We sell pool equipment online under our own brand and want a cordless tracked pool cleaner for owners who now vacuum by hand.
Leaks, weak batteries and parcel damage cause most returns in this trade.

1. Clean the floor, walls and waterline of private pools up to 12 x 6 m and 2.5 m deep on one charge.
2. Run for 4 hours on a charge, and crawl at 10 m/min or more.
3. Filter at least 13 cubic metres an hour, hold back sand of 0.2 mm, and store 3 litres of debris, up to 1 kg wet.
4. One person empties the filter at the poolside, without tools.
5. No more than 11 kg dry, and no more than 540 x 430 x 265 mm, to suit our carton.
6. It is lifted out full of water, by hand or with a pole hook up to 40 mm wide and 15 mm thick. Allow 200 N.
7. It gets set down hard: allow 300 N on one wheel.
8. Electrics sealed to IP68 at 2.5 m. Everything outside lives in sun and chlorinated water.
9. No child's finger (IEC 61032 probe 18) may reach the pump's blades, in use or while the filter is emptied.
10. It charges from our stock charger: 29.4 V, 2 A, two-pin plug with an M12 x 1.5 ring.
11. Customers replace the worn scrubbing surface without tools. Panels scuffed in transit can be changed singly with ordinary hand tools.
12. 50,000 a year. This sits in the upper middle of the market: cost matters, but a return costs us more than a better seal.
13. The maker is an injection moulder with hand assembly. No two-material moulding, and at most four slides in a mould.

## Design

**What the pool takes out of the battery**

Two brush halves, each 118 mm long, sweep 0.236 m. At 11.5 m/min that is 2.7 m² a minute, so one pass over a 72 m² floor takes 27 minutes. Walls 36 m round and 2.5 m high take 33 minutes more. Coverage is easy; the 4 hours set the battery.

I estimate 45 W in normal running: pump 33 W, tracks 10 W, boards 2 W. Four hours need 180 Wh. The 29.4 V charger fixes seven lithium-ion cells in series (7 x 4.2 V). With 2.5 Ah cells, two in parallel give 25.5 V x 5 Ah = 127 Wh, or 2.8 hours. Three give 191 Wh, or 4.2 hours on the floor, but only 3 hours when one pass of the walls on boost is among them. Cells of 3.5 Ah in the same size cost more and weigh about 4 g more apiece, but three in parallel give 268 Wh, or 4.7 hours with that pass. I take these: 21 cells in two nested rows.

**Holding on to a wall**

The pump's jet must press the machine on to the wall. The head is only about 0.3 m and the flow large, which suits an axial impeller: 61 mm across, in a duct of 63 mm. The open ring between hub and duct is 2,900 mm². Thrust is density x flow² / area: 6 N at 15 m³/h and 13 N on boost at 22 m³/h. The outlet guard narrows the stream and should add a little; I count on the lower figures.

Foam trims the flooded machine to about 9 N in water, an estimate to be tested. With a jet square to the deck, boost would need a friction of 9/13 = 0.7 on wet tile. Tilting the pump back by 25 degrees turns 5.4 N of thrust up the wall and leaves 11.7 N of pressure, so (9 - 5.4)/11.7 = 0.31 is enough. At normal flow the same sum gives 1.2, so walls need boost. The price is a forward push on the floor; there the controller drops to normal flow to turn or reverse.

On a wall it stays on boost, also to back down, and turns by at most 10 degrees. A slant of 5.4 degrees already moves the machine over by a brush's width in 2.5 m. At 10 degrees 5.3 N still push up the wall and 0.9 N sideways. That leaves 3.8 N for the tracks to hold, and 3.8/11.7 = 0.32 is enough.

**Filter in the middle, pump at the tail**

A filter drawer underneath would save a lid, but the customer would have to roll over a wet 10 kg machine. The basket therefore lifts out upward, under a lid that folds back through 179 degrees.

Putting the pump's motor in the front box with the battery would save one sealed housing. But the suction would then have to cross the battery, and the outlet would sit at the nose, which leaves the water first at the waterline. At the tail the outlet stays about 415 mm behind the nose. So the dry box lies in front, the basket in the middle, and the pump has a sealed pod of its own.

A moulded well encloses basket and pump. Without it the pump would suck through every seam of the body. The floor inlet is 170 x 34 mm, giving 0.7 m/s in normal running and 1.1 m/s on boost. Panes of 180 micron mesh total about 0.05 m². A silicone flap on the basket's chimney keeps dirt in when the pump stops. Flaps under the well let its water out when the machine is lifted, and the rest of the hull drains through scuppers at the tail.

The basket's chimney needs play on the inlet's spigot, and 0.26 mm all round would let sand of 0.2 mm slip past. So a rubber ring, bonded to the tub's floor, holds a thin lip up against the basket. Bending it by 0.6 mm takes less than 1 N. In normal running the pressure drop at the inlet alone, 250 Pa on 0.027 m², presses the basket down with more than 6 N, so it stays on its seat.

With the basket out, a hand can reach under the pump's duct, where the water enters through a gap 15 mm high. A guard ring 2 mm thick splits it into slots of 6.5 and 6.8 mm, against the 8.6 mm probe. Pressed with 10 N midway between two of the pod's vanes, the ring bends by about 1.3 mm, and a slot of 8.1 mm still stops the probe. It lies on the four vanes, and the duct, which is screwed on, keeps it there. It takes 13% of the gap's height.

**Keeping 2.5 m of water out**

The dry box, its lid and the pump pod are glass-filled PBT. The lid spans 76 mm and is 3 mm thick in the middle. At 0.025 N/mm² a strip 1 mm wide sees 0.025 x 76²/8 = 18 N mm, or 12 MPa, before its ribs are counted. The long walls, 100 mm high and 3.3 mm thick, see 17 MPa; the material breaks near 130. Sixteen screws, 40 mm apart along the long sides, squeeze a 3 mm cord by 0.7 mm.

Each of the three shafts runs through two lip seals, 8 x 16 x 5. Mould draft would tilt the gearheads and loosen the seals, so gearhead seats are milled and seal housings bored after moulding.

**Two tracks and a brush from two motors**

Each track has its own motor, for steering. A gearmotor on the wheel's axis would be simplest, but a 300 N knock would then reach its seals. Instead the wheel runs on two polymer plain bearings on a fixed 12 mm stainless axle, and a 17-tooth pinion drives a 51-tooth ring on the wheel. A knock straight up lands at worst on the tread's outer edge, 31 mm from the axle's collar: 9,300 N mm on 167 mm³ is 56 MPa.

The wheel turns at 23 rpm on a pitch radius of 79.5 mm, hence the 11.5 m/min. Its rated 2 N m gives 25 N of pull a track and takes 4.8 W from a 12 W motor with a 51:1 gearhead. Weight and boost press the machine down with 21 N, so even at a friction of 1 each track can use only 10 N; the rest serves the brush. At the 4 N m peak the teeth carry 4/0.03825 = 105 N, or about 33 MPa at the root over 7 mm of shared face. Acetal yields near 65 MPa; fatigue at the rated 17 MPa is to be tested.

A brush motor would add another sealed shaft. An idler from each wheel's ring turns its brush half at 69 rpm instead. The fins run back at 0.32 m/s against 0.19 m/s of travel, so they pass the floor at 0.13 m/s and sweep dirt back toward the inlet. The rubber sleeve buttons round its core and unwraps in place.

The TPU track is moulded 4.8 mm short for its first tension. The rear axle's carrier takes up stretch in 2 mm notches.

**Lifting, latching and knocks**

The handle is an opening of 72 x 21 mm under the console's rim at the nose. The console is screwed to two towers of the chassis and to a bridge across the shell. Hung by the nose, water stands on the lid, and I allow 85 N at the latch; the bolt catches 4 mm under that bridge. Three ribs, 2.6 mm thick, brace each front axle's boss. Wheel trims stand 5.7 mm outside the side covers and take sideways blows first; they snap off for exchange.

**Moulds and materials**

At 50,000 a year nearly every piece is injection moulded. Outer panels are ASA for the sun, except the console, which carries the handle and is painted PC-ABS; the tub and well are ABS; wheels and gears are acetal. The basket uses all four permitted slides. Trims and brush sleeves are separate pieces, since two-material moulding is ruled out. Flaps are die-cut, axles are turned, and metal in the water is 316 or A4 stainless.

**Leads, assembly and repair**

Battery and track motor leads stay inside the dry box. Five outside leads end in M12 plugs on its lid: two sensors, pump, charging socket and touch panel. No cable crosses a moving joint. The box is wired, closed and leak-tested on the bench, then lowered into the tub. The well with its pump follows, then sensors, basket, upper body, wheels, tracks and covers. For a battery change the upper body comes off and the box lifts out whole.

**Check against the brief**

- Pool on one charge: one pass, with the way back down the walls, takes up to 125 Wh of 268, so met on paper. Turning or reversing on a wall at normal flow would need a friction of 1.2; on boost, and with slight turns, 0.32 is enough, but with 1 kg of wet sand, 5 N more, 0.75, so the walls must come first. What grip the tracks' slip in a turn takes, and grip at the waterline, is to be tested.
- Run time: since the machine must back down each strip of wall on boost, at about 95 W, the walls take up to 66 minutes, not 33. One pass of floor and walls uses 125 Wh and 1.55 h, and leaves 3.2 h on the floor, 4.7 h in all. That rests on an estimated 45 W, so to be tested. Faded below 88%, the pack misses 4 hours; its cycle life is to be specified. Boost alone lasts 2.8 h, so missed for long wall work. Four hours on boost would take 380 Wh; does the buyer need them?
- Speed: 11.5 m/min against 10, met.
- Filter: about 3.7 litres against 3, met; 1 kg pulls its straps with 0.3 MPa, met. The mesh is 180 micron, and the lip closes the 0.26 mm round the inlet's spigot, so sand of 0.2 mm is held back on paper; the lip is to be tried with sand. The flow of 15 m³/h, against 13, is to be tested.
- Emptying without tools: latch, lid and basket open by hand, met.
- Size: 491 x 385 x 240 mm with the tensioner fully back, against 540 x 430 x 265, met. Mass: 9.9 kg against 11, met.
- Handle: the hook of 40 x 15 mm fits its 72 x 21; 200 N is to be tested.
- Wheel knock: 56 MPa straight up, but 159 at the worst slant, on an arm of 89 mm. 316 yields near 205, and the collar's sharp corner adds stress, so it needs a radius. The plastic seats are to be worked out and tested.
- IP68: to be tested. Lip seals want shafts of 45 HRC, which 316 doesn't reach, so they need a hard coating.
- Sun and chlorine: not shown. Chlorine attacks acetal, so wheels and gears need a long soak, or PBT.
- Finger guard: the outlet's widest gap is about 8.3 mm against the 8.6 mm probe, a thin margin to be gauged on the first mouldings, and the guard stays on with the lid open. With the basket out, the guard ring's slots of at most 6.8 mm keep the probe from the impeller's suction side, met on paper; pressed with 10 N, a slot opens to about 8.1 mm, which is to be gauged too. The controller also stops the pump out of water. What flow and thrust the ring costs is to be measured.
- Charger: 7 x 4.2 = 29.4 V, two pins, M12 x 1.5, met; at 2 A a full charge takes over 5 hours.
- Sleeve and panels: they unbutton, unscrew or unsnap, met but for the console; the wheel discs need a hex key, because the wheel comes off first, and the lid a punch for its pin. A new console needs a new touch panel, which is bonded in; will the buyer take one spare for both?
- Maker's limits: no two-material piece, four slides at most, met. Cost: not costed.
- Parcel: padding and a drop test are still due.

Two more points are open. Air caught under the lid leaves only about 6 N of sinking weight until the machine first tilts. And a 268 Wh pack ships as dangerous goods, as would one of 191 Wh. Does the buyer's carrier take it?

Run time is open too: the model's pack does not give four hours on boost. That would take five cells in parallel in place of three, and a larger dry box to hold them. The buyer's answer is due before the pack is ordered.

design.py (build123d, millimetres) builds the pieces and their assembly, and ends with product, the parts list, where each made piece names the folder of its shop programs. Its other words: bodies: what moves as one, the first standing still; joins: how the copies of a body hold; joints: a tree, each at 0 in the pose drawn; stops: copies that meet at the end of a range; couples: gears, screws, belts and cables; rolls: how it runs on the floor; springs: their two ends; cables: drawn only; order: each copy with the way it comes from, and how far; show: about six seconds of the product at work; along: threaded on before the wire is fixed; limbs: a latch, tab or flap that bends as part of its piece; yearly: how many are made in a year; spec: the ratings, loads, sizes and flows of such a product; drives: what moves each axis; tools: tool points with their payload. Part 1 of 4:

FILE: design.py
"""Cordless tracked pool cleaner. The nose points to -y, the robot's left side is +x.
Wheels, gears and brushes are built along their own Z, which is the distance from the robot's centre plane."""

import math
from functools import cache

from build123d import *


DRAFT = math.tan(math.radians(1))
LEAST_DRAFT = math.tan(math.radians(0.6))
SIDES = (1, -1)
PILOT = {2.9: 2.4, 3.5: 2.9, 4.2: 3.5}  # cored holes for thread-forming screws
CLEAR = {2.9: 3.2, 3.5: 3.9, 4.2: 4.6}

# Tracks and wheels
AXLE_Y, AXLE_Z = 158, 83
TRACK_IN, TRACK_OUT, TRACK_BEVEL = 152, 184, 7
TRACK_R, GROOVE_R, PITCH_R, BAND_R, COG_R = 83, 81, 79.5, 77.5, 74
WHEEL_COGS, TRACK_COGS, COG_X = 49, 111, 163
TRACK_Y = AXLE_Y - 1.2  # the track is moulded 4.8 short, and so pulls with about 14 N in each run
TRACK_PITCH = (4 * AXLE_Y + 2 * math.pi * PITCH_R) / TRACK_COGS
WHEEL_POSE = 90 - 10 * 360 / WHEEL_COGS
WEB_X, WHEEL_OUT, WHEEL_WALL = 151, 183, 3.4
HUB_IN, HUB_OUT, HUB_D = 150, 177, 21
AXLE_D, BEARING_D, BEARING_W, BEARING_FLANGE = 12, 14, 9, 1  # flanged plain bearing ISO 3547, 12 x 14 x 9
JOURNAL_X, AXLE_OUT, JOURNAL_PLAY = HUB_IN - BEARING_FLANGE, HUB_OUT + BEARING_FLANGE + 0.3, 0.04
BEARING_DEEP = BEARING_W - BEARING_FLANGE + 0.2
AXLE_IN, COLLAR_X, COLLAR_D, AXLE_THREAD, AXLE_TAP = 130.8, 146, 15, 5, 13
DISC_R, DISC_IN, DISC_X, DISC_POST_R, DISC_POST_X = 76.5, 184.5, 189.5, 26, 173
TRIM_R, TRIM_X, TRIM_PEG_R, TRIM_PEG_L = 58, 192.7, 39, 5.6
EYELET_R, EYELET_X, BARB, BARB_HALF = 10.5, 181.5, 0.45, 2.6  # the trim snaps into the middle of the disc

# Track tensioner: each rear axle stands in a carrier that slides on the tub's wall. Places are from the axle, rearward
CARRIER_X, CARRIER_T, CARRIER_BOSS, CARRIER_POSTS, CARRIER_POST_D, LOCK_AT = 140.5, 3, 18, [(3, s * 22) for s in SIDES], 8.4, -88
NOTCH, SLACKEN, TAKE_UP, RACK_AT = 2, 2, 4, 7  # a notch adds 4 to the track's path, and 12 N to each run

# Gear train, module 1.5
MODULE, RING_TEETH, PINION_TEETH, BACKLASH = 1.5, 51, 17, 0.3
GEAR_IN, GEAR_OUT = 142, 150
MESH = MODULE * (RING_TEETH + PINION_TEETH) / 2
MOTOR_Y = -AXLE_Y + MESH
IDLER_IN, IDLER_OUT, SPIGOT_D, SLEEVE_D, WASHER_T = 140.8, 146.8, 8, 10, 2
SHAFT_D, SHAFT_FLAT, PINION_IN, PINION_SEAT = 8, 3, 137.3, 147
SEAL_D, SEAL_W, SEAL_BOSS_D, SEAL_BOSS_X = 16, 5, 22, 135.5  # lip seal 8 x 16 x 5

# Brush
BRUSH_Y, BRUSH_Z, BRUSH_R = -202, 43, 43.7  # the fins flex on the floor
BRUSH_IN, BRUSH_OUT, BRUSH_BODY_R, FINS, TABS = 11, 129, 30, 16, 4
CORE_R, CORE_HEX, CORE_SOCKET_X = 25.5, 12, 119
JOURNAL_D, BUSH_D, BUSH_X, PIN_D = 18, 22, 139.5, 6
SUPPORT_HALF, SUPPORT_R, SUPPORT_SCREWS = 7.6, 23, (-209, -195)
BRUSH_REACH = math.hypot(BRUSH_Y + AXLE_Y, BRUSH_Z - AXLE_Z)
IDLER_WAY = math.degrees(math.atan2(BRUSH_Z - AXLE_Z, BRUSH_Y + AXLE_Y) - math.acos((MESH**2 + BRUSH_REACH**2 - (MODULE * PINION_TEETH) ** 2) / (2 * MESH * BRUSH_REACH)))
IDLER_Y, IDLER_Z = -AXLE_Y + MESH * math.cos(math.radians(IDLER_WAY)), AXLE_Z + MESH * math.sin(math.radians(IDLER_WAY))

# Upper body: rails from the nose's lower edge over the top to the tail's, as (x, y, z)
WALL = 3
SPINE = [(0, -231, 70), (0, -228, 116), (0, -222, 155), (0, -200, 185), (0, -168, 216), (0, -126, 234), (0, -80, 244),
         (0, -25, 246), (0, 41, 239), (0, 106, 222), (0, 154, 201), (0, 196, 172), (0, 222, 136), (0, 233, 101), (0, 237, 70)]
RIM_LINE = [(66, -229, 70), (66, -224, 116), (66, -216, 150), (66, -195, 177), (66, -161, 201), (66, -122, 218), (66, -80, 228),
            (66, -25, 231), (65, 40, 225), (63, 104, 211), (60, 151, 194), (56, 192, 169), (54, 219, 135), (54, 231, 101), (54, 235, 70)]
FLANK = [(90, -228, 70), (90, -223, 116), (90, -214, 147), (91, -193, 170), (94, -160, 191), (97, -122, 204), (97, -80, 211),
         (96, -25, 213), (91, 40, 210), (84, 104, 202), (78, 150, 189), (72, 190, 166), (70, 217, 134), (70, 229, 101), (70, 234, 70)]
VALLEY = [(112, -227, 70), (112, -222, 116), (112, -211, 143), (113, -190, 160), (118, -159, 175), (122, -122, 182), (123, -80, 184),
          (121, -25, 184), (113, 40, 186), (102, 104, 188), (93, 149, 182), (88, 188, 163), (87, 215, 133), (87, 228, 101), (87, 233, 70)]
FENDER = [(138, -226, 70), (138, -222, 116), (138, -214, 148), (138, -196, 172), (140, -162, 183), (143, -122, 185), (143, -80, 184),
          (142, -25, 185), (139, 40, 190), (133, 104, 195), (130, 154, 195), (128, 196, 177), (127, 221, 142), (127, 231, 103), (127, 234, 70)]
BRINK = [(170, -222, 70), (170, -218, 114), (170, -209, 143), (171, -193, 163), (172, -163, 171), (172, -122, 172), (172, -80, 172),
         (172, -25, 172), (172, 40, 176), (172, 104, 179), (172, 152, 177), (171, 190, 161), (170, 212, 132), (170, 222, 100), (170, 225, 70)]
SKIRT = [(150, -250), (152, -212), (160, -178), (160, -130), (157, -70), (155, -10), (155, 60), (155, 130), (154, 190), (150, 250)]  # plan of the fenders' sides
SKIRT_Z, SKIRT_BLEND, HEM_Z, ARCH_X, ARCH_R = 170, 3, 80, 147.5, 85.5
MOUTH_HALF, MOUTH_Z, MOUTH_CHAMFER = 125, 90, 10
EYE_X, EYE_Z, EYE_W, EYE_H, EYE_R, EYE_BLEND, EYE_TOE = 80.5, 119.5, 46, 19, 7, 1, 3.5
SHELL_SCREW_X, SHELL_SCREW_YS = 139.5, (-178, -70, 30, 184)

# Lid
SEAM_Y, SEAM_Z, SEAM_GAP = -81, 200, 0.8
LID_EDGE = [(121, SEAM_Y), (119, -25), (111, 40), (100, 104), (91, 148), (86, 186), (85, 218), (85, 250)]
HINGE_Y, HINGE_Z, HINGE_PIN, KNUCKLE_R, KNUCKLE_HALF, LUG_W, LID_OPEN = 230.5, 118, 3, 3.8, 24, 8, 179
LEDGE_W, LEDGE_END, LEDGE_GAP = 5, 8, 0.15

# Latch: a sprung bolt under the lid, drawn back by a paddle in the finger pocket
BRIDGE_Y0, BRIDGE_Y1, BRIDGE_Z, BRIDGE_SCREW = -84, -70, 197, (42, -76)
LATCH_TOP, LATCH_T, LATCH_W, LATCH_BITE, LATCH_TRAVEL = BRIDGE_Z - 0.3, 3, 38, 4, 5.5
LATCH_POSTS, LATCH_POST_D, PADDLE_Y, PADDLE_W, PADDLE_TOP = (-60, -34), 7.4, 0.5, 76, 224.5
SPRING_X, SPRING_Y, SPRING_D, SPRING_WIRE, SPRING_COILS, SPRING_L, SPRING_FREE = 13, -63.5, 6, 0.5, 14, 22, 30
SPRING_Z = LATCH_TOP + SPRING_D / 2 + 0.1

# Oval rim, and the deck that lies sunk inside it; profiles are (y, z)
RIM_HALF, RIM_WIDTH, RIM_WALL = 66, 13, 2.4
RIM_FRONT_Y, RIM_FRONT_TIP, RIM_REAR_Y, RIM_REAR_TIP = -156, 64, 184, 41
CROWN = [(-228, 160), (-205, 183), (-170, 206), (-128, 224), (-80, 235), (-25, 239), (40, 233), (104, 219), (150, 203), (186, 182), (212, 157), (229, 130)]
DECK = [(-180, 122), (-157, 155), (-131, 183), (-104, 201), (-75, 214), (-30, 225), (20, 226), (70, 219), (125, 204), (165, 184), (200, 155), (229, 120)]
POCKET_Y, POCKET_W, POCKET_L, POCKET_Z = 10, 96, 34, 202
PANEL_HALF, PANEL_BOW_Y, PANEL_TIP_Y, PANEL_T, RECESS_Z = 47, -108, -150, 3, 136
TOUCH_Y, TOUCH_Z, TOUCH_TILT, TOUCH_W, TOUCH_H = -108, 188, 32, 70, 38
LEAD_D, POTTED_D, POTTED_Z = 3.5, 5.5, 177
CONSOLE_SCREW = (22, -186)
GRIP_W, GRIP_LOW, GRIP_TOP = 72, 139, 160  # the opening under the rim's bow, for fingers and the pole's hook

# Side covers
COVER_X, COVER_WALL, COVER_HALF_H, COVER_ARC_R, COVER_END_Y = 187, 2.5, 77, 78, 128
SCOOP = [(-76, 124), (77, 136), (69, 98), (50, 72), (25, 60), (-68, 49)]
SCOOP_FLOOR = [(-72, 122), (46, 130), (39, 103), (28, 86), (11, 77), (-64, 55)]
SCOOP_DEEP = 9
PORT_Y, PORT_Z, PORT_W, PORT_H = -31, 134, 30, 11
COVER_LUGS, LUG_X, LUG_HALF, LUG_H = [(-30, 15), (72, 15), (-57, 139), (45, 139)], 141.5, 4, 11  # (y, underside)
FLOAT_PEGS = [(y, AXLE_Z) for y in (-45, 15)]
FLOAT_IN, FLOAT_OUT = 150, 174

# Chassis tub
TUB_X, TUB_WALL, FLOOR_Z, TUB_TOP, SHELF_Z, FLANGE_X = 134, 3, 12, 150, 90, 147
TUB_FRONT, TUB_NOSE, TUB_REAR, TUB_END_Z, TUB_GAP = -157, -216, 216, 100, 2.1
LEAD_X, LEAD_Y = 123, -15
INLET_HALF, INLET_Y0, INLET_Y1, INLET_TOP = 85, -26, 8, 34
DRAIN_X, DRAIN_Y, DRAIN_SCREW_Y, DRAIN_PITCH, FLAP_T = 48, 146, 122, 32, 1.5
SCUPPER_XS, SCUPPER_Y = (82, 97, 112), 196
SOCKET_X, SOCKET_Z, GLAND_D = -97, 62, 12  # M12 x 1.5
SOCKET_NOSE, SOCKET_TAIL, CAP_GRIP = 16, 14, 6
AXLE_RIB_T, AXLE_RIB_FLAT, AXLE_RIB_KNEE = 2.6, 13, 33

# Dry box
BOX_X, BOX_HALF_Y, BOX_WALL, BOX_TOP, BOX_RIM, BOX_LID_T = 113, 37, 3.5, 122, 15, 4.4
BOX_Z = FLOOR_Z + TUB_WALL
BOX_SCREWS = [(x, MOTOR_Y + s * 49) for x in range(-100, 101, 40) for s in SIDES] + [(s * 124, MOTOR_Y + t * 27) for s in SIDES for t in SIDES]
BOX_POSTS = [(s * 109.6, MOTOR_Y + t * 23) for s in SIDES for t in SIDES]
PUMP_PORT, CHARGE_PORT, PANEL_PORT, VALVE_PORT = (100, MOTOR_Y + 21), (-100, MOTOR_Y + 21), (-77, MOTOR_Y - 2), (77, MOTOR_Y - 2)
SENSOR_PORTS = [(s * 100, MOTOR_Y - 21) for s in SIDES]
BOX_PORTS, PLUG_RISE, PLUG_TAIL = [*SENSOR_PORTS, PUMP_PORT, CHARGE_PORT, PANEL_PORT, VALVE_PORT], 34, 20
CORD_D, CORD_SQUEEZE, CORD_OUT, CORD_GROOVE = 3, 0.7, 4.7, 3.8
MOTOR_D, MOTOR_L, MOTOR_PCD, MOTOR_SEAT, SEAT_Z = 36, 92, 28, 4.6, 64
CELL_D, CELL_L, CELL_ROW, BATTERY_H, BATTERY_PLAY, BATTERY_Z = 18.5, 70, 11, 34.7, 0.4, BOX_Z + BOX_WALL + 3
CRADLE_Z, CRADLE_T, PAD_T = BATTERY_Z + BATTERY_H + 2, 3, 3  # the foam pad on the battery is squeezed by a third
BUOY, BUOY_TOP, BUOY_PEGS = (-64, 64, -142, -63), 157, [(s * 20, -103) for s in SIDES]
BOARD_Z, BOARD_W, BOARD_H, BOARD_HOLE_X, BOARD_HOLE_Y, BOARD_T = 105.5, 128, 70, 58, 28, 1.6
PLUG_YS, PLUG_PEG_X, MOTOR_PLUG_X, BATTERY_LEAD = (-17, -2, 15), 58.7, 6, (84, MOTOR_Y + 27)

# Sensor pods
POD_Y, POD_W, POD_H, POD_DEEP, POD_EAR, POD_BOARD = -212, 54, 27, 20, 33, 11
POD_Z, SENSOR_W, SENSOR_H, SENSOR_CELL = EYE_Z - POD_H / 2 + 0.06, 44, 18, 15
BAFFLE_LOW, BAFFLE_TOP = BOARD_T + 0.05 - POD_BOARD, 0.3

# Pump: heights are along its axis, from the deck inward
PUMP_Y, PUMP_Z, OUTLET_D = 184, 170, 66
PUMP_TILT, HOOD, DUCT_R, DUCT_END, GRILLE_SCREW_R = 25, -22, 31.4, -43, 42.5
GRILLE_BARS, GRILLE_BAR_T, GRILLE_RING_R = 12, 1.8, 22.2
PUMP_FACE, PUMP_END, PUMP_MOTOR_D, PUMP_MOTOR_L, PUMP_MOTOR_PCD = -61, -128, 57, 60, 38
PUMP_CAP_T, PUMP_SCREW_R, PUMP_LEAD = 3.5, 36.3, (0, -14)
RING_SEAT_R, RING_BORE_R, RING_STEP = 29, 30.55, 2.5  # O-ring 57 x 2, squeezed by 22%
IMPELLER_R, IMPELLER_LOW, IMPELLER_TOP, BLADES = 30.4, -46, -26, 5
GUARD_IN, GUARD_OUT, GUARD_T = 30.9, 33.9, 2  # the ring slips past the impeller, and halves the gap under the duct

WELL_HALF, WELL_FRONT, WELL_WAIST, WELL_REAR, WELL_TAIL = 114, -52.5, 98, 210, 50
WELL_TOP, WELL_WALL, WELL_RAMP, WELL_RIDGE, WELL_CROWN, WELL_LEAD_Y = 152, 2.5, 112, 134, 167, 112
WELL_SCREWS = [(s * x, y) for s in SIDES for x, y in ((117.3, -30), (81.5, 161.5))]

# Filter basket, 4 litres with its chimney
BASKET_HALF, BASKET_Y0, BASKET_Y1, BASKET_Z, BASKET_TOP, BASKET_WALL, BASKET_R = 100, -41, 95, 18, 181, 2, 14
CHIMNEY_Z, FLAP_PEG_Y, FLAP_PEGS, FLAP_PEG_D = 56, INLET_Y1, range(-72, 73, 36), 3.2
SAND_LIP = 0.6  # how far the basket bends the lip of the inlet's seal
FLAP_BAR_HALF, FLAP_BAR_W, FLAP_BAR_T = 84, 8, 2.4
BASKET_MID, BRIM_OUT, BRIM_T, KEY_Y, KEY_Z = (BASKET_Y0 + BASKET_Y1) / 2, 2.2, 2, BASKET_Y0 - 5.5, 104
CATCH_Z, CATCH_HALF, CATCH_BITE, STRAP_HALF, STRAP_FLARE, LIP_IN, LIP_OUT = 163.5, 5, 1.5, 10, 6, 0.3, 2.1
HANDLE_TOP, HANDLE_HALF, HANDLE_T = 221.5, 46, 8
AIR_HOLE_D, AIR_HOLES = 5, [(s * 75, BASKET_MID + t * 12) for s in SIDES for t in SIDES]


# ---------------------------------------------------------------- feature helpers

ALONG_X = Plane(origin=(0, 0, 0), x_dir=(0, 1, 0), z_dir=(1, 0, 0))
PUMP = Plane(origin=(0, PUMP_Y, PUMP_Z), x_dir=(1, 0, 0), z_dir=(0, math.sin(math.radians(PUMP_TILT)), math.cos(math.radians(PUMP_TILT))))
TOUCH = Plane(origin=(0, TOUCH_Y, TOUCH_Z), x_dir=(1, 0, 0), z_dir=(0, -math.sin(math.radians(TOUCH_TILT)), math.cos(math.radians(TOUCH_TILT))))


def fair(points, steps):
    """Points at even steps on a natural cubic spline through the given ones."""
    points = [Vector(p) for p in points]
    poles = list(points)
    for _ in range(12):
        poles[1:-1] = [(p * 6 - a - b) / 4 for p, a, b in zip(points[1:-1], poles, poles[2:])]
    poles = [poles[0] * 2 - poles[1], *poles, poles[-1] * 2 - poles[-2]]
    weights = [((1 - t) ** 3, 3 * t**3 - 6 * t * t + 4, -3 * t**3 + 3 * t * t + 3 * t + 1, t**3) for t in (k / steps for k in range(steps))]
    return [sum((p * (w / 6) for p, w in zip(poles[i : i + 4], ws)), Vector()) for i in range(len(points) - 1) for ws in weights] + [points[-1]]


def offset_line(points, depth):
    """A plane run of points moved to its right by depth."""
    near = [(points[min(k + 1, len(points) - 1)] - points[max(k - 1, 0)]).normalized() for k in range(len(points))]
    return [p + Vector(t.Y, -t.X) * depth for p, t in zip(points, near)]


def level(line, u):
    """The height of a plane run of points at u."""
    a, b = next(((a, b) for a, b in zip(line, line[1:]) if b.X >= u), line[-2:])
    return a.Y + (b.Y - a.Y) * (u - a.X) / (b.X - a.X)


def polar(r, degrees, centre=(0, 0)):
    return (centre[0] + r * math.cos(math.radians(degrees)), centre[1] + r * math.sin(math.radians(degrees)))


def outline(points, radius=0):
    """A closed outline in the XY plane, its corners rounded."""
    wire = Wire.make_polygon([Vector(p) for p in points])
    return Face(wire).fillet_2d(radius, wire.vertices()).outer_wire() if radius else wire


def oblong(x0, x1, y0, y1, radius=0):
    return outline([(x0, y0), (x1, y0), (x1, y1), (x0, y1)], radius)


def prism(wire, z0, z1, on=Plane.XY):
    return Solid.extrude(Face(on * (Pos(0, 0, z0) * wire)), on.z_dir * (z1 - z0))


def blend(*levels, on=Plane.XY):
    """A ruled loft through (height, outline) pairs."""
    return Solid.make_loft([on * (Pos(0, 0, z) * wire) for z, wire in levels], ruled=True)


def brick(x0, x1, y0, y1, z0, z1):
    return Solid.make_box(abs(x1 - x0), abs(y1 - y0), abs(z1 - z0), Plane((min(x0, x1), min(y0, y1), min(z0, z1))))


def pad(x0, x1, y0, y1, z0, z1, radius=0, draft=DRAFT, on=Plane.XY):
    """A block that has its sizes at z0 and narrows toward z1; a negative draft widens it."""
    (x0, x1), (y0, y1), d = sorted((x0, x1)), sorted((y0, y1)), draft * abs(z1 - z0)
    return blend((z0, oblong(x0, x1, y0, y1, radius)), (z1, oblong(x0 + d, x1 - d, y0 + d, y1 - d, radius and max(radius - d, 0.3))), on=on)


def peg(x, y, d, z0, z1, draft=0.0, on=Plane.XY):
    """A round boss or hole of diameter d at z0, which narrows toward z1."""
    base = Plane(origin=on.from_local_coords((x, y, z0)), x_dir=on.x_dir, z_dir=on.z_dir * math.copysign(1, z1 - z0))
    high = abs(z1 - z0)
    return Solid.make_cone(d / 2, d / 2 - draft * high, high, base) if draft else Solid.make_cylinder(d / 2, high, base)


def turned(profile):
    """A body of revolution about Z from (r, z) corners."""
    return Solid.revolve(Face(Wire.make_polygon([(r, 0, z) for r, z in profile])), 360, Axis.Z)


def both(*solids):
    """Features of the left side, with their mirror images."""
    return [*solids, *(s.mirror(Plane.YZ) for s in solids)]


def around(count, *solids):
    return [s.rotate(Axis.Z, 360 * k / count) for k in range(count) for s in solids]


# ---------------------------------------------------------------- the sculpted upper body


@cache
def skin_net():
    """Rows of points across the upper body: fender, valley, canopy, valley, fender."""
    rows = []
    for spine, rim, flank, valley, fender, brink in zip(*(fair(rail, 3) for rail in (SPINE, RIM_LINE, FLANK, VALLEY, FENDER, BRINK))):
        crest = spine + (rim - spine) * 0.3
        canopy = [Vector(rim.X * 0.54, crest.Y, crest.Z), rim, flank, valley]
        canopy = fair([Vector(-p.X, p.Y, p.Z) for p in canopy[::-1]] + [spine] + canopy, 4)[16:]
        wing = fair([valley, fender, brink], 4)
        crease = [valley + (p - valley) * 0.35 for p in (canopy[-2], wing[1])]
        half = [*canopy[:-1], crease[0], (crease[0] + valley * 6 + crease[1]) / 8, crease[1], *wing[1:]]
        rows.append([Vector(-p.X, p.Y, p.Z) for p in half[:0:-1]] + half)
    return rows


@cache
def skin_face(depth):
    """The upper body's surface, depth under the paint."""
    net = skin_net()
    near = lambda run, k: run[min(k + 1, len(run) - 1)] - run[max(k - 1, 0)]
    columns = list(zip(*net))
    return Face.make_surface_from_array_of_points(
        [[p - near(row, j).cross(near(columns[j], i)).normalized() * depth for j, p in enumerate(row)] for i, row in enumerate(net)], tol=0.05, min_deg=3)


@cache
def skin(depth):
    return Solid.extrude(skin_face(depth), (0, 0, -260 - 2 * depth))


def skin_z(x, y, depth=0):
    return skin_face(depth).find_intersection_points(Axis((x, y, 0), (0, 0, 1)))[0][0].Z


@cache
def skirt(depth):
    """The drafted sides of the fenders."""
    def plan(z):
        side = [(x - depth - (z - SKIRT_Z) * 3 * DRAFT, y) for x, y in SKIRT]
        other = [(-x, y) for x, y in side]
        return Wire([Edge.make_spline(side), Edge.make_line(side[-1], other[-1]), Edge.make_spline(other[::-1]), Edge.make_line(other[0], side[0])])
    return blend(*((z, plan(z)) for z in (50 - depth, 260)))


def hem_cuts():
    """What is taken from under the shell: its lower edge, the track arches and the brush mouth."""
    r, low, ends = ARCH_R, -40, {1: AXLE_Y + TAKE_UP, -1: -AXLE_Y}
    bend = [Edge.make_three_point_arc((y + s * r, AXLE_Z), polar(r, 90 - 45 * s, (y, AXLE_Z)), (y, AXLE_Z + r)) for s, y in ends.items()]
    legs = Wire.make_polygon([(ends[1] + r, AXLE_Z), (ends[1] + r, low), (ends[-1] - r, low), (ends[-1] - r, AXLE_Z)], close=False)
    arch = Wire([*bend, Edge.make_line(*((y, AXLE_Z + r) for y in ends.values())), *legs.edges()])
    outboard = pad(ARCH_X - (SKIRT_Z - low) * LEAST_DRAFT, 320, -300, 300, low, 200, draft=LEAST_DRAFT)
    top, wide = MOUTH_Z, MOUTH_HALF + 2 * MOUTH_CHAMFER
    mouth = outline([(-MOUTH_HALF, top), (MOUTH_HALF, top), (wide, top - 2 * MOUTH_CHAMFER), (-wide, top - 2 * MOUTH_CHAMFER)])
    return [brick(-300, 300, -300, 300, low - 200, HEM_Z), prism(mouth, 190, 300, Plane.XZ), *both(prism(arch, 100, 300, ALONG_X) & outboard)]


def lid_plan(grow):
    """The room that the lid takes: across at the seam, along the valleys, and down to the hinge."""
    def plan(z):
        out = grow + (z - SEAM_Z) * LEAST_DRAFT
        side = [Vector(x + out, y - out * (y == SEAM_Y)) for x, y in LID_EDGE]
        other = [Vector(-p.X, p.Y) for p in side]
        return Wire([Edge.make_spline(side), Edge.make_line(side[-1], other[-1]), Edge.make_spline(other[::-1]), Edge.make_line(other[0], side[0])])
    return blend(*((z, plan(z)) for z in (HINGE_Z - grow, 270)))


def behind_seam(grow):
    """All that lies behind the seam between console and lid."""
    return pad(-140, 140, SEAM_Y - grow + 100 * LEAST_DRAFT, 260, SEAM_Z - 100, 270, draft=-LEAST_DRAFT)


def rim_point(end, turn, inset):
    """A point in plan on the front (-1) or rear (1) bow of the rim, inset from its outer edge."""
    y, tip, squeeze = (RIM_REAR_Y, RIM_REAR_TIP, 0.7) if end > 0 else (RIM_FRONT_Y, RIM_FRONT_TIP, 1)
    return Vector((RIM_HALF - inset) * math.cos(turn), y + end * (tip - inset * squeeze) * math.sin(turn))


def rim_plan(inset, draft=0):
    """All that lies inside the oval rim."""
    def plan(z):
        at = inset - (z - SEAM_Z) * draft
        sides, tips = ([rim_point(end, turn, at) for end in SIDES] for turn in (0, math.pi / 2))
        bows = [Edge.make_ellipse(a.X, abs(b.Y - a.Y), Plane((0, a.Y, 0)), start, start + 180) for a, b, start in zip(sides, tips, (0, 180))]
        return Wire([*bows, *(Edge.make_line(*((s * p.X, p.Y) for p in sides)) for s in SIDES)])
    return blend((55, plan(55)), (275, plan(275))) if draft else prism(plan(55), 55, 275)


@cache
def deck_line(depth):
    return offset_line(fair(DECK, 3), depth)


def deck(depth):
    """All that lies more than depth under the deck."""
    line, low = deck_line(depth), 40 - depth
    base = Wire.make_polygon([line[-1], (line[-1].X, low), (line[0].X, low), line[0]], close=False)
    return prism(Wire([Edge.make_spline(line), *base.edges()]), -80 + depth, 80 - depth, ALONG_X)


def rim_bead(end, foot_out, foot_in):
    """One half of the oval rim, lofted along its length: a rounded bead with a bevelled inner band, cored from below.
    foot_out and foot_in give the heights at which its two walls end."""
    crown = fair(CROWN, 12)
    start, bow_y = SEAM_Y - end * 6, RIM_REAR_Y if end > 0 else RIM_FRONT_Y
    count = round(abs(bow_y - start) / 18)
    run = [start + (bow_y - start) * k / count for k in range(count)]
    stations = [(Vector(RIM_HALF, y), Vector(RIM_HALF - RIM_WIDTH, y)) for y in run]
    stations += [(rim_point(end, math.pi * k / 12, 0), rim_point(end, math.pi * k / 12, RIM_WIDTH)) for k in range(13)]
    stations += [(Vector(-RIM_HALF, y), Vector(RIM_WIDTH - RIM_HALF, y)) for y in run[::-1]]
    sections = []
    for outer, inner in stations:
        wide, high, low = (inner - outer).length, level(crown, outer.Y), level(crown, inner.Y)
        tall = math.hypot(1, (level(crown, outer.Y + 2) - level(crown, outer.Y - 2)) / 4)
        place = lambda i: outer + (inner - outer) * (i / wide)
        top = lambda i, drop: place(i) + Vector(0, 0, high + (low - high) * i / wide - drop * tall)
        foot = lambda i, how: place(i) + Vector(0, 0, how(place(i).X, place(i).Y))
        lean, slope = 0.3, (low - foot_in(inner.X, inner.Y)) * DRAFT
        corners = [top(0.4 * wide, 0.1), top(wide, 2.4), foot(wide + slope, foot_in), foot(wide - RIM_WALL + slope, foot_in), top(wide - RIM_WALL, 4.2),
                   top(RIM_WALL + lean, 2.8), foot(RIM_WALL, foot_out), foot(0, foot_out), top(lean, 2.4)]
        round_over = Edge.make_bezier(corners[-1], top(1.5 * lean, -0.3), corners[0])
        sections.append(Wire([*Wire.make_polygon(corners, close=False).edges(), round_over]))
    return Solid.make_loft(sections[count : count + 13]).fuse(*(Solid.make_loft(run) for run in (sections[: count + 1], sections[count + 12 :])))


def tower(x, y, z0, z1, screw):
    """A hollow post whose screw boss hangs inside its top: the post, and what is cored from it."""
    top, low = 2 * screw + 8.5, z1 - 3.4 * screw
    spread = 2 * DRAFT * (z1 - z0)
    room = peg(x, y, top - 4.4 + spread + 20 * DRAFT, z0 - 10, z1 - 2.5, DRAFT).cut(peg(x, y, 2 * screw, z1, low - 2, DRAFT))
    return peg(x, y, top + spread, z0, z1, DRAFT), [room, pilot(x, y, screw, z1, low)]


def pilot(x, y, screw, z0, z1, on=Plane.XY):
    return peg(x, y, PILOT[screw], z0, z1, LEAST_DRAFT, on)


def gear_outline(teeth):
    """Involute teeth, 20 degrees; the first points along +X."""
    pitch = MODULE * teeth / 2
    base, root, tip = pitch * math.cos(math.radians(20)), pitch - 1.25 * MODULE, pitch + MODULE
    involute = lambda r: math.sqrt((r / base) ** 2 - 1) - math.acos(base / r)
    half = lambda r: math.degrees((math.pi * MODULE - BACKLASH) / (4 * pitch) + involute(pitch) - involute(max(r, base)))
    foot, step, edges = max(base, root), 360 / teeth, []
    for k in range(teeth):
        at = lambda r, side, k=k: polar(r, k * step + side * half(r))
        edges += [Edge.make_three_point_arc(at(foot, s), at((foot + tip) / 2, s), at(tip, s)) for s in SIDES]
        edges += [Edge.make_line(at(root, s), at(foot, s)) for s in SIDES if foot > root]
        edges += [Edge.make_line(at(tip, -1), at(tip, 1)), Edge.make_line(at(root, 1), at(root, -1, k + 1))]
    return Face(Wire(edges))


def meshed(angle, teeth, way, other):
    """The angle of a gear with other teeth, which meshes in the direction way with one that stands at angle."""
    return way + 180 + 180 / other - (angle - way) * teeth / other


def flatted(d, flat, z0, z1, draft=0.0, flats=1):
    """A round with a flat toward +X, or with two flats."""
    return peg(0, 0, d, z0, z1, draft).cut(*around(flats, pad(flat, d, -d, d, z0, z1, draft=-draft)))


def slot(x0, x1, y, wide):
    """An outline with round ends, whose centres lie at x0 and x1."""
    with BuildSketch() as sketch:
        with Locations(((x0 + x1) / 2, y)):
            SlotCenterToCenter(abs(x1 - x0), wide)
    return sketch.face().outer_wire()


def hexagon(across):
    return outline([polar(across / math.sqrt(3), 60 * k) for k in range(6)])


# ---------------------------------------------------------------- shell, lid and console


def eyes(grow=0.0):
    half_w, half_h = EYE_W / 2 + grow, EYE_H / 2 + grow
    return both(prism(oblong(EYE_X - half_w, EYE_X + half_w, EYE_Z - half_h, EYE_Z + half_h, EYE_R + grow), 200, 300, Plane.XZ))


def hinge_bore(d, x0, x1, draft=0.0):
    return peg(HINGE_Y, HINGE_Z, d, x0, x1, draft, ALONG_X)


def hinge_lug():
    y0, y1 = HINGE_Y - KNUCKLE_R, HINGE_Y + KNUCKLE_R
    flank = Wire.make_polygon([(y0, HINGE_Z), (HINGE_Y - 1.5, HINGE_Z - 9), (y1 - 1, HINGE_Z - 30), (y1 + 0.4, HINGE_Z - 30), (y1, HINGE_Z)], close=False)
    return Wire([Edge.make_three_point_arc((y1, HINGE_Z), (HINGE_Y, HINGE_Z + KNUCKLE_R), (y0, HINGE_Z)), *flank.edges()])


def lid_ledge(grow):
    """The part of the lid's room that the shell keeps: a ledge under the lid's front and sides, and the bridge's hangers.."""
    band = pad(-150, 150, SEAM_Y - 20, LEDGE_END - grow, 100, 260, draft=LEAST_DRAFT) - lid_plan(grow - LEDGE_W)
    hangers = both(pad(RIM_HALF - 6, RIM_HALF + 2.4 - grow, SEAM_Y, BRIDGE_Y1 - grow, BRIDGE_Z - 3, 240, draft=LEAST_DRAFT))
    return band.fuse(*hangers) & skin(WALL + LEDGE_GAP + 10 * grow)


def shell_openings(grow):
    """For the lid, the console, and the lid's knuckle."""
    half = KNUCKLE_HALF + 0.4 + grow
    return [lid_plan(SEAM_GAP / 2 + grow) - lid_ledge(grow), rim_plan(1.8 - grow, LEAST_DRAFT) & brick(-80, 80, -250, 0, 120, 280),
            pad(-half, half, HINGE_Y - 12, HINGE_Y + 12, HINGE_Z + 2, HINGE_Z - KNUCKLE_R - 1.2 - grow)]


def bridge():
    """Ties the shell across the console's opening, carries the console's rear end, and keeps the latch.."""
    half, top, (x, y) = RIM_HALF + 0.5, BRIDGE_Z + WALL, BRIDGE_SCREW
    angle = [(BRIDGE_Y0 + 0.2, top), (BRIDGE_Y1 - 1.6, top), (BRIDGE_Y1 - 0.2, top - 1.4), (BRIDGE_Y1 - 0.2, BRIDGE_Z), (BRIDGE_Y0 + 2.9, BRIDGE_Z),
             (BRIDGE_Y0 + 2.7, BRIDGE_Z - 11), (BRIDGE_Y0 + 0.4, BRIDGE_Z - 11), (BRIDGE_Y0 + 0.2, BRIDGE_Z)]
    bar = prism(outline(angle), -half, half, ALONG_X) & pad(-half, half, -100, -50, top, BRIDGE_Z - 12, draft=LEAST_DRAFT)
    return bar.fuse(*both(peg(x, y, 7.4, BRIDGE_Z, top - 13, DRAFT))).cut(*both(pilot(x, y, 3.5, top, top - 11.5)))


def make_shell():
    lug_x = KNUCKLE_HALF + 0.4
    screws = [(s * SHELL_SCREW_X, y, skin_z(SHELL_SCREW_X, y, WALL)) for s in SIDES for y in SHELL_SCREW_YS]
    with BuildPart() as shell:
        add(skin(0) & skirt(0))
        fillet([edge for edge in shell.edges() if edge.center().Z > SKIRT_Z - 20 and abs(edge.center().X) > ARCH_X], SKIRT_BLEND)
        add([eye - skin(WALL + 1) for eye in eyes()], mode=Mode.SUBTRACT)
        fillet([edge for wire in shell.faces().sort_by(lambda face: len(face.inner_wires()))[-1].inner_wires() for edge in wire.edges()], EYE_BLEND)
        bosses = [peg(x, y, 8, TUB_TOP, z + 12, -LEAST_DRAFT).cut(pilot(x, y, 4.2, TUB_TOP, z - 2)) for x, y, z in screws]
        ledge = (lid_plan(WALL + 0.5) & pad(-150, 150, SEAM_Y - 20, LEDGE_END + 2, 260, 100, draft=LEAST_DRAFT)) - skin(2 * WALL)
        hangers = both(pad(RIM_HALF - 6, RIM_HALF + 1.8, BRIDGE_Y0 - 8, BRIDGE_Y1 + 2, 240, BRIDGE_Z, draft=LEAST_DRAFT))
        add((skin(WALL) & skirt(WALL)).cut(*bosses).cut(ledge).cut(*hangers), mode=Mode.SUBTRACT)
        for cut in (*hem_cuts(), *shell_openings(0)):
            add(cut, mode=Mode.SUBTRACT)
        add(bridge())
        # the hinge's lugs
        add(both(prism(hinge_lug(), 0, 60, ALONG_X) & pad(lug_x - 0.4, lug_x + LUG_W + 0.4, 200, 260, HINGE_Z - 31, HINGE_Z + 5, draft=LEAST_DRAFT)))
        add(hinge_bore(HINGE_PIN - 0.05, -lug_x - LUG_W - 1, lug_x + LUG_W + 1), mode=Mode.SUBTRACT)
    return shell.part


def finger_pocket(grow):
    """Straight at the back, where the fingers pull, and sloped and rounded at the front."""
    def mouth(z, inset, front):
        half, rear, front = POCKET_W / 2 - inset + grow, POCKET_Y - inset / 10 + grow, POCKET_Y - POCKET_L + front - grow
        face = Face(oblong(-half, half, front, rear))
        face = face.fillet_2d(17 + grow - inset, face.vertices().group_by(Axis.Y)[0])
        return face.fillet_2d(3 + grow, face.vertices().group_by(Axis.Y)[-1]).outer_wire()
    return blend((POCKET_Z - grow, mouth(POCKET_Z, 4, 10)), (232, mouth(232, 0, -2)))


def outlet():
    return peg(0, 0, OUTLET_D, HOOD, 14, on=PUMP)


def knuckle_bore(x):
    return hinge_bore(HINGE_PIN + 0.1, 0, x)


def paddle_slot():
    return pad(-PADDLE_W / 2 - 0.5, PADDLE_W / 2 + 0.5, PADDLE_Y - 0.4, PADDLE_Y + LATCH_T + LATCH_TRAVEL, POCKET_Z - 3, POCKET_Z + 0.5, 1, 0)


def latch_guides():
    """Under the deck: two posts with shoulders, on which the latch slides, and a roof and a seat for each spring.."""
    high, seat = 230, SPRING_Y + SPRING_L
    posts = [peg(0, y, LATCH_POST_D, LATCH_TOP - LATCH_T - 0.15, high, -LEAST_DRAFT) for y in LATCH_POSTS]
    shoulders = [pad(-7, 7, y - 0.8, y + 0.8, LATCH_TOP + 0.1, high, draft=-LEAST_DRAFT) for y in LATCH_POSTS]
    roof = pad(SPRING_X - 0.8, SPRING_X + 0.8, SPRING_Y + 1, seat + 1, SPRING_Z + SPRING_D / 2 + 0.3, high, draft=-LEAST_DRAFT)
    end = pad(SPRING_X - 2.8, SPRING_X + 2.8, seat + 0.03, seat + 2, LATCH_TOP + 0.4, high, draft=-LEAST_DRAFT)
    return [solid & deck(1) for solid in (*posts, *shoulders, *both(roof, end))]


def lug_notches():
    return both(pad(KNUCKLE_HALF - 0.25, KNUCKLE_HALF + LUG_W + 1.1, HINGE_Y - 10, HINGE_Y + 10, HINGE_Z - KNUCKLE_R - 1, HINGE_Z + KNUCKLE_R + 3.4))


def make_lid():
    with BuildPart() as lid:
        add(((skin(0) & lid_plan(-SEAM_GAP / 2)) - skin(WALL)) - rim_plan(1.5))
        add(rim_bead(1, lambda x, y: skin_z(x, y, WALL - 0.8), lambda x, y: level(deck_line(WALL - 0.8), y)))
        add((deck(0) & rim_plan(RIM_WIDTH - 1.2) & brick(-70, 70, SEAM_Y - 3, 240, 100, 250)) - (deck(WALL) - finger_pocket(2.4)) - finger_pocket(0))
        add(behind_seam(-SEAM_GAP / 2 - 0.1), mode=Mode.INTERSECT)
        add(outlet(), mode=Mode.SUBTRACT)
        add(paddle_slot(), mode=Mode.SUBTRACT)
        add(latch_guides())
        add([pilot(0, y, 3.5, LATCH_TOP - LATCH_T - 0.15, level(deck_line(WALL + 0.5), y)) for y in LATCH_POSTS], mode=Mode.SUBTRACT)
        # two pointed fins, rooted in the rim's roof, centre the lid between the bridge's hangers
        fin = outline([(RIM_HALF - 11.5, 212), (RIM_HALF - 11.3, 206), (RIM_HALF - 5.5, 206), (RIM_HALF - 2, 214), (RIM_HALF - 1.8, 233.8), (RIM_HALF - 11.7, 232.2)])
        add(both(prism(fin, 0, 200, Plane.XZ) & pad(0, 100, SEAM_Y + 4, SEAM_Y + 6.4, 240, 200, draft=LEAST_DRAFT)))
        # knuckle. The lid folds right back and lies on the ground, so that no stop takes a hand's force.
        add(hinge_bore(2 * KNUCKLE_R, -KNUCKLE_HALF, KNUCKLE_HALF))
        web = [(-4.5, 0.6), (2.5, 0.6), (1.5, 3.4), (-6, 9)]
        add(prism(outline([(HINGE_Y + u, HINGE_Z + v) for u, v in web]), -KNUCKLE_HALF, KNUCKLE_HALF, ALONG_X))
        add(lug_notches(), mode=Mode.SUBTRACT)
        add(both(knuckle_bore(KNUCKLE_HALF + 1)), mode=Mode.SUBTRACT)
    return lid.part


def make_latch():
    """The pull on the paddle that draws the bolt also lifts the lid."""
    half, low, tip, rear = LATCH_W / 2, LATCH_TOP - LATCH_T, BRIDGE_Y1 - LATCH_BITE, PADDLE_Y + LATCH_T
    wall, trough = SPRING_Z + SPRING_D / 2, SPRING_D / 2 + 0.4
    ramp = outline([(tip, LATCH_TOP - 0.6), (tip + LATCH_TRAVEL, low - 4), (tip + LATCH_TRAVEL + 1.5, low - 4), (tip + 16, low), (tip + 16, LATCH_TOP - 0.6)])
    with BuildPart() as latch:
        with BuildSketch(Plane.XY.offset(low)):
            side = [(half, tip), (half, -22), (PADDLE_W / 2, PADDLE_Y - 3), (PADDLE_W / 2, rear)]
            Polygon(*side, *((-x, y) for x, y in side[::-1]), align=None)
            with Locations(*((0, y - LATCH_TRAVEL / 2) for y in LATCH_POSTS)):
                SlotCenterToCenter(LATCH_TRAVEL - 0.2, LATCH_POST_D + 0.3, rotation=90, mode=Mode.SUBTRACT)
        extrude(amount=LATCH_T)
        add(prism(outline([(tip, LATCH_TOP - 0.6), (tip, low), (tip + 2, low)]), -half, half, ALONG_X), mode=Mode.SUBTRACT)
        add(both(*(prism(ramp, x - 1.2, x + 1.2, ALONG_X) & pad(x - 1.2, x + 1.2, -100, 0, LATCH_TOP, low - 5) for x in (8.5, half - 2))))
        add(both(pad(SPRING_X - trough - 1.7, half, SPRING_Y - 4, -25, LATCH_TOP, wall) - pad(SPRING_X - trough, SPRING_X + trough, SPRING_Y + 0.03, 0, LATCH_TOP, wall, draft=-DRAFT)))
        add(both(pad(SPRING_X - trough, SPRING_X + trough, SPRING_Y - 5, SPRING_Y - 2, LATCH_TOP, wall, draft=-DRAFT)), mode=Mode.SUBTRACT)
        add(pad(-PADDLE_W / 2, PADDLE_W / 2, PADDLE_Y, rear, LATCH_TOP, PADDLE_TOP, 1, LEAST_DRAFT))
    return latch.part


def make_latch_spring():
    with BuildPart() as spring:
        with BuildSketch():
            Circle(SPRING_D / 2)
            Circle(SPRING_D / 2 - SPRING_WIRE, mode=Mode.SUBTRACT)
        extrude(amount=SPRING_L)
    return spring.part


def touch_pocket(grow):
    """The well of the touch board, under the window."""
    half, deep = TOUCH_W / 2 + 1.5 + grow, TOUCH_H / 2 * math.cos(math.radians(TOUCH_TILT)) + 2.5 + grow
    well = pad(-half, half, TOUCH_Y - deep, TOUCH_Y + deep, 165, 225, 5 + grow, -DRAFT)
    return well - TOUCH * brick(-60, 60, -80, 80, -60, -grow)


def recess_floor(depth):
    return deck(PANEL_T + depth) + brick(-70, 70, -230, -140, 100 - depth, RECESS_Z - depth)


TOUCH_LEAD = TOUCH.from_local_coords((-29, 0, 0))


def grip_opening(reach=240):
    return pad(-GRIP_W / 2, GRIP_W / 2, GRIP_LOW, GRIP_TOP, 188, reach, 8, -LEAST_DRAFT, Plane.XZ)


def console_lugs(grow=0.0):
    """They lie on the bridge, under the lid.."""
    (x, y), low = BRIDGE_SCREW, BRIDGE_Z + WALL
    return both(pad(x - 7 - grow, x + 7 + grow, BRIDGE_Y0 - grow, y + 4.4 + grow, low, low + WALL, 1, 0))


def make_console():
    def inner_foot(x, y):
        slope, flat = level(deck_line(PANEL_T + WALL + 2), y), RECESS_Z - WALL - 1
        return (slope + flat - math.hypot(slope - flat, 2)) / 2 + abs(slope - flat)

    x, y = CONSOLE_SCREW
    with BuildPart() as console:
        add(rim_bead(-1, lambda x, y: skin_z(x, y, -0.5), inner_foot))
        floor = recess_floor(0) & rim_plan(RIM_WIDTH - 0.9) & brick(-70, 70, -240, SEAM_Y + 3, 110, 250)
        add(floor - (recess_floor(WALL) - touch_pocket(2.4)) - touch_pocket(0))
        add(behind_seam(SEAM_GAP / 2), mode=Mode.SUBTRACT)
        add(grip_opening(), mode=Mode.SUBTRACT)
        u, v = BRIDGE_SCREW
        add([*console_lugs(), *both(pad(u - 7, u + 7, BRIDGE_Y0, SEAM_Y - SEAM_GAP / 2, BRIDGE_Z + WALL + 1, BRIDGE_Z + WALL + 6, draft=0))])
        add(both(peg(u, v, CLEAR[3.5], BRIDGE_Z, BRIDGE_Z + 2 * WALL)), mode=Mode.SUBTRACT)
        add([peg(s * x, y, CLEAR[4.2], RECESS_Z - 5, RECESS_Z + 2) for s in SIDES], mode=Mode.SUBTRACT)
        add(peg(0, y - 11, 7, RECESS_Z - 5, RECESS_Z + 2), mode=Mode.SUBTRACT)  # drain
        add(peg(TOUCH_LEAD.X, TOUCH_LEAD.Y, POTTED_D + 4, POTTED_Z, TOUCH_Z + 4, -DRAFT) - touch_pocket(1))  # the lead is potted in this boss
        add(peg(TOUCH_LEAD.X, TOUCH_LEAD.Y, POTTED_D, POTTED_Z, TOUCH_Z + 4, -DRAFT), mode=Mode.SUBTRACT)
    return console.part


def make_touch_potting():
    with BuildPart() as resin:
        add(peg(TOUCH_LEAD.X, TOUCH_LEAD.Y, POTTED_D - 0.04, POTTED_Z, TOUCH_Z - 2, -DRAFT))
        add(peg(TOUCH_LEAD.X, TOUCH_LEAD.Y, LEAD_D, POTTED_Z, TOUCH_Z), mode=Mode.SUBTRACT)
    return resin.part


def make_touch_window():
    with BuildPart() as window:
        with BuildSketch(Plane.XY.offset(140)):
            with Locations((0, PANEL_BOW_Y)):
                Ellipse(PANEL_HALF, PANEL_BOW_Y - PANEL_TIP_Y)
                Rectangle(2 * PANEL_HALF, 60, align=(Align.CENTER, Align.MIN))
            with Locations((0, SEAM_Y - SEAM_GAP / 2)):
                Rectangle(3 * PANEL_HALF, 60, align=(Align.CENTER, Align.MIN), mode=Mode.SUBTRACT)
        extrude(amount=90)
        add(deck(0), mode=Mode.INTERSECT)
        add(deck(PANEL_T - 0.08), mode=Mode.SUBTRACT)
    return window.part


def pump_deck(depth):
    return PUMP.to_local_coords(deck(depth))


def grille_screws():
    return [polar(GRILLE_SCREW_R, 45 + 90 * k) for k in range(4)]

def make_grille():
    """The impeller's duct, with bars that no child's finger (8.6 mm, IEC 61032 probe 18) passes. It is screwed to the pump, and so stays on when the lid opens;
    its collar rises to the lid's outlet."""
    r, flange = DUCT_R, HOOD + 2.5
    low, high, half = HOOD + 2, HOOD + 8, GRILLE_BAR_T / 2
    with BuildPart() as grille:
        with BuildSketch(Plane.XZ):
            Polygon((r + 1.2, DUCT_END), (r + 2.2, DUCT_END), (r + 2.65, DUCT_END + 0.8), (r + 2.87, HOOD), (r + 7, HOOD), (r + 7, flange), (r + 3.2, flange),
                    (r + 2.9, 6), (r + 1.3, 6), (r - 0.05, low), (r + 0.17, DUCT_END + 2), align=None)
        revolve(axis=Axis.Z)
        add([ear.rotate(Axis.Z, 45) for ear in around(4, prism(slot(r + 7, GRILLE_SCREW_R, 0, 9), HOOD, flange))])
        add([peg(x, y, CLEAR[3.5], HOOD, flange) for x, y in grille_screws()], mode=Mode.SUBTRACT)
        add(turned([(GRILLE_RING_R - half, low), (GRILLE_RING_R + half, low), (GRILLE_RING_R + half - 0.2, high), (GRILLE_RING_R - half + 0.2, high)]))
        add(turned([(6, low), (8, low), (7.8, high), (0, high), (0, high - 2), (5.8, high - 2)]))
        add(around(GRILLE_BARS, pad(7, r + 1, -half, half, low, high, draft=2 * DRAFT)))
        add(pump_deck(WALL + 1), mode=Mode.INTERSECT)
    return grille.part


# ---------------------------------------------------------------- side covers


def scoop(grow):
    """The sculpted hollow, which deepens toward the rear."""
    def ring(points, place):
        wire = outline(offset_line([Vector(p) for p in (points[-1], *points, points[0])], -0.8 * grow)[1:-1])
        corners = [v for v in wire.vertices() if v.X > 0 and v.Y < 110]
        return place * Face(wire).fillet_2d(30, corners).outer_wire()
    front, rear = SCOOP_FLOOR[0][0], SCOOP_FLOOR[1][0]
    tilt = math.atan2(SCOOP_DEEP - 0.8, rear - front)
    floor = Plane(origin=(COVER_X - 0.8 - grow + front * math.tan(tilt), 0, 0), x_dir=(-math.sin(tilt), math.cos(tilt), 0), z_dir=(math.cos(tilt), math.sin(tilt), 0))
    return Solid.make_loft([ring(SCOOP_FLOOR, floor), ring(SCOOP, ALONG_X.offset(COVER_X + 0.1 - 0.9 * grow))], ruled=True)


def tongue(y, z):
    """A channel that reaches over to a lug of the chassis, and is screwed to it from below.."""
    tip, root, half = TUB_X + 0.1, COVER_X - COVER_WALL, LUG_HALF + 0.2
    section = outline([(y + s * u, z + v) for s in SIDES for u, v in [(half + 1.6, -2.4), (half + 1.6, 6), (half, 6), (half, 0)][::s]])
    spread = (root - tip) * LEAST_DRAFT
    grown = outline([(y + s * (u + du * spread), z + v + dv * spread) for s in SIDES
                     for u, du, v, dv in [(half + 1.6, 1, -2.4, -1), (half + 1.6, 1, 6, 1), (half, -1, 6, 1), (half, -1, 0, 1)][::s]])
    return blend((tip, section), (root, grown), on=ALONG_X)


def tongue_hole(y, z, past=3):
    """past: how far it reaches toward the cover's nearer edge."""
    way = math.copysign(1, z - AXLE_Z)
    return peg(LUG_X, y, CLEAR[3.5], z - 1.2 - way * 1.6, z - 1.2 + way * past)


def make_left_cover():
    inside = COVER_X - COVER_WALL
    port = (PORT_Y - PORT_W / 2, PORT_Y + PORT_W / 2, PORT_Z - PORT_H / 2, PORT_Z + PORT_H / 2)
    with BuildPart() as cover:
        with BuildSketch(ALONG_X.offset(inside)):
            with Locations((0, AXLE_Z)):
                Rectangle(2 * COVER_END_Y, 2 * COVER_HALF_H)
            with Locations((AXLE_Y, AXLE_Z), (-AXLE_Y, AXLE_Z)):
                Circle(COVER_ARC_R, mode=Mode.SUBTRACT)
        extrude(amount=COVER_WALL)
        add(scoop(COVER_WALL))
        # ribs that guide the track's runs, tongues, and pegs for the float
        add([pad(-112, 112, AXLE_Z + s * 70.5, AXLE_Z + s * 72.5, inside, inside - 16, on=ALONG_X) for s in SIDES])
        add([tongue(y, z) - tongue_hole(y, z) for y, z in COVER_LUGS])
        add([peg(y, z, 5.6, inside, FLOAT_IN + 6, DRAFT, ALONG_X) for y, z in FLOAT_PEGS])
        add(pad(port[0] - 1.8, port[1] + 1.8, port[2] - 1.8, port[3] + 1.8, inside, inside - 8, 3, on=ALONG_X))
        add(scoop(0), mode=Mode.SUBTRACT)
        add(pad(*port, COVER_X + 1, inside - 9, 1.5, on=ALONG_X), mode=Mode.SUBTRACT)
    return cover.part


def make_right_cover():
    with BuildPart() as cover:
        add(make_left_cover())
        mirror(about=Plane.YZ, mode=Mode.REPLACE)
    return cover.part


def make_float():
    """Closed-cell foam in the track bay, pushed on to the cover's pegs."""
    def plan(inset):
        with BuildSketch() as sketch:
            with Locations((0, AXLE_Z)):
                Rectangle(2 * (104 - inset), 2 * (67 - inset))
            with Locations((AXLE_Y, AXLE_Z), (-AXLE_Y, AXLE_Z)):
                Circle(COVER_ARC_R + 3 + inset, mode=Mode.SUBTRACT)
            fillet(sketch.vertices(), 4)
        return sketch.face().outer_wire()

    with BuildPart() as block:
        add(blend((FLOAT_IN, plan(0)), (FLOAT_OUT, plan(0.6)), on=ALONG_X))
        add([peg(y, z, 4.4, FLOAT_IN, FLOAT_OUT, -LEAST_DRAFT, ALONG_X) for y, z in FLOAT_PEGS], mode=Mode.SUBTRACT)
        add([pad(y - 7, y + 7, *((z - 3.6, 170) if z > AXLE_Z else (0, z + 7.2)), FLOAT_IN, FLOAT_OUT, 2, -DRAFT, ALONG_X) for y, z in COVER_LUGS], mode=Mode.SUBTRACT)
    return block.part


# ---------------------------------------------------------------- chassis


def tub_floor(inset):
    """The underside of the tub from nose to tail, as (y, z); inset gives the inside."""
    slant, end, ledge = inset * math.tan(math.radians(22.5)), 250 + inset, TUB_END_Z - TUB_WALL + inset
    return [(-end, 210 + inset), (-end, SHELF_Z + inset), (TUB_FRONT - 25.5 + slant, SHELF_Z + inset), (TUB_FRONT + inset, SHELF_Z - 25.5 + slant),
            (TUB_FRONT + 1 + inset, FLOOR_Z + inset), (TUB_REAR - 33 - slant, FLOOR_Z + inset), (TUB_REAR - 1 - inset, FLOOR_Z + 32 + slant),
            (TUB_REAR - 0.4 - inset, ledge), (end, ledge), (end, 210 + inset)]


def cheek(inset):
    """The side wall's outline where it comes down round the brush's bearing."""
    r = 24 - inset
    nose, belly = (BRUSH_Y - r, BRUSH_Z), (BRUSH_Y, BRUSH_Z - r)
    rest = [belly, (TUB_FRONT + 6, BRUSH_Z - r), (TUB_FRONT + 6, SHELF_Z + 1), (BRUSH_Y - r - 0.6, SHELF_Z + 1), nose]
    return Wire([Edge.make_three_point_arc(nose, polar(r, 225, (BRUSH_Y, BRUSH_Z)), belly), *Wire.make_polygon(rest, close=False).edges()])


def widening(wire, half0, z0, half1, z1):
    """A side profile spread across the tub between two drafted faces."""
    return prism(wire, -TUB_X - 20, TUB_X + 20, ALONG_X) & prism(outline([(-half0, z0), (half0, z0), (half1, z1), (-half1, z1)]), -300, 300, Plane.XZ)


def tub_inside(z):
    return TUB_X - TUB_WALL + 0.2 - (TUB_TOP - z) * LEAST_DRAFT


def side_bores(x=FLANGE_X + 2):
    """The holes through the left wall, out to x: front axle, brush bush, screws, the carrier's slot, and the slot for the dry box's seal housing."""
    bore = lambda y, z, d: peg(y, z, d, TUB_X - 5, x, -LEAST_DRAFT, ALONG_X)
    half = SEAL_BOSS_D / 2 + 0.3
    sides = Wire.make_polygon([(MOTOR_Y + half, AXLE_Z), (MOTOR_Y + half + 1.5, 200), (MOTOR_Y - half - 1.5, 200), (MOTOR_Y - half, AXLE_Z)], close=False)
    notch = Wire([Edge.make_three_point_arc((MOTOR_Y - half, AXLE_Z), (MOTOR_Y, AXLE_Z - half), (MOTOR_Y + half, AXLE_Z)), *sides.edges()])
    return [bore(-AXLE_Y, AXLE_Z, AXLE_D - 0.25), bore(BRUSH_Y, BRUSH_Z, BUSH_D - 0.2), bore(IDLER_Y, IDLER_Z, PILOT[2.9] - 0.25),
            *(bore(AXLE_Y + u, AXLE_Z + v, PILOT[4.2] - 0.2) for u, v in (*CARRIER_POSTS, (LOCK_AT, 0))),
            *(prism(wire, TUB_X - 5, x, ALONG_X) for wire in (notch, slot(AXLE_Y - SLACKEN, AXLE_Y + TAKE_UP, AXLE_Z, CARRIER_BOSS + 0.4)))]


def racks(root):
    """Two toothed ribs beside the tensioner's lock screw, from root to their teeth; along a carrier's Z."""
    teeth = [(LOCK_AT + k * NOTCH / 2, CARRIER_X - 0.5 - NOTCH / 2 * (k % 2)) for k in range(-10, 11)]
    profile = outline([(teeth[0][0], root), *teeth, (teeth[-1][0], root)])
    ribs = [pad(teeth[0][0], teeth[-1][0], s * RACK_AT - 1.3, s * RACK_AT + 1.3, root, CARRIER_X + math.copysign(2, CARRIER_X - root)) for s in SIDES]
    return [prism(profile, -20, 20, Plane.XZ) & rib for rib in ribs]


def cover_lug(y, z):
    top, tip = min(z + LUG_H, TUB_TOP - 1), LUG_X + 4
    rise = (tip - TUB_X) * LEAST_DRAFT
    return blend((TUB_X, oblong(y - LUG_HALF, y + LUG_HALF, z, top)), (tip - 1.5, oblong(y - LUG_HALF + rise, y + LUG_HALF - rise, z + rise, top - rise)),
                 (tip, oblong(y - LUG_HALF + 1.5, y + LUG_HALF - 1.5, z + 0.6, top - 0.6)), on=ALONG_X)


def lug_cores(y, z):
    """The screw's hole, and a slot that keeps the lug's walls even; cored from the nearer half of the mould."""
    span = (TUB_TOP, z) if z > AXLE_Z else (z, z + LUG_H)
    return [peg(LUG_X, y, PILOT[3.5] + 0.1, *span, LEAST_DRAFT), pad(TUB_X + 0.3, LUG_X - 3.6, y - 1.7, y + 1.7, *span, 0.8, LEAST_DRAFT)]


def socket_hole(y):
    return peg(SOCKET_X, SOCKET_Z, GLAND_D + 0.3, TUB_WALL + 2 - TUB_REAR, -y, on=Plane.XZ)


def scuppers():
    return both(*(pad(x - 5, x + 5, SCUPPER_Y - 10, SCUPPER_Y + 10, FLOOR_Z, 48, 3, LEAST_DRAFT) for x in SCUPPER_XS))


def basket_guide(face):
    """A fin whose slope leads the basket down to its place, as (distance from the middle, z)."""
    return outline([(face, BOX_Z), (face + 10, BOX_Z), (face + 9.3, 46), (face + 7, 46), (face + 0.2, 26)])
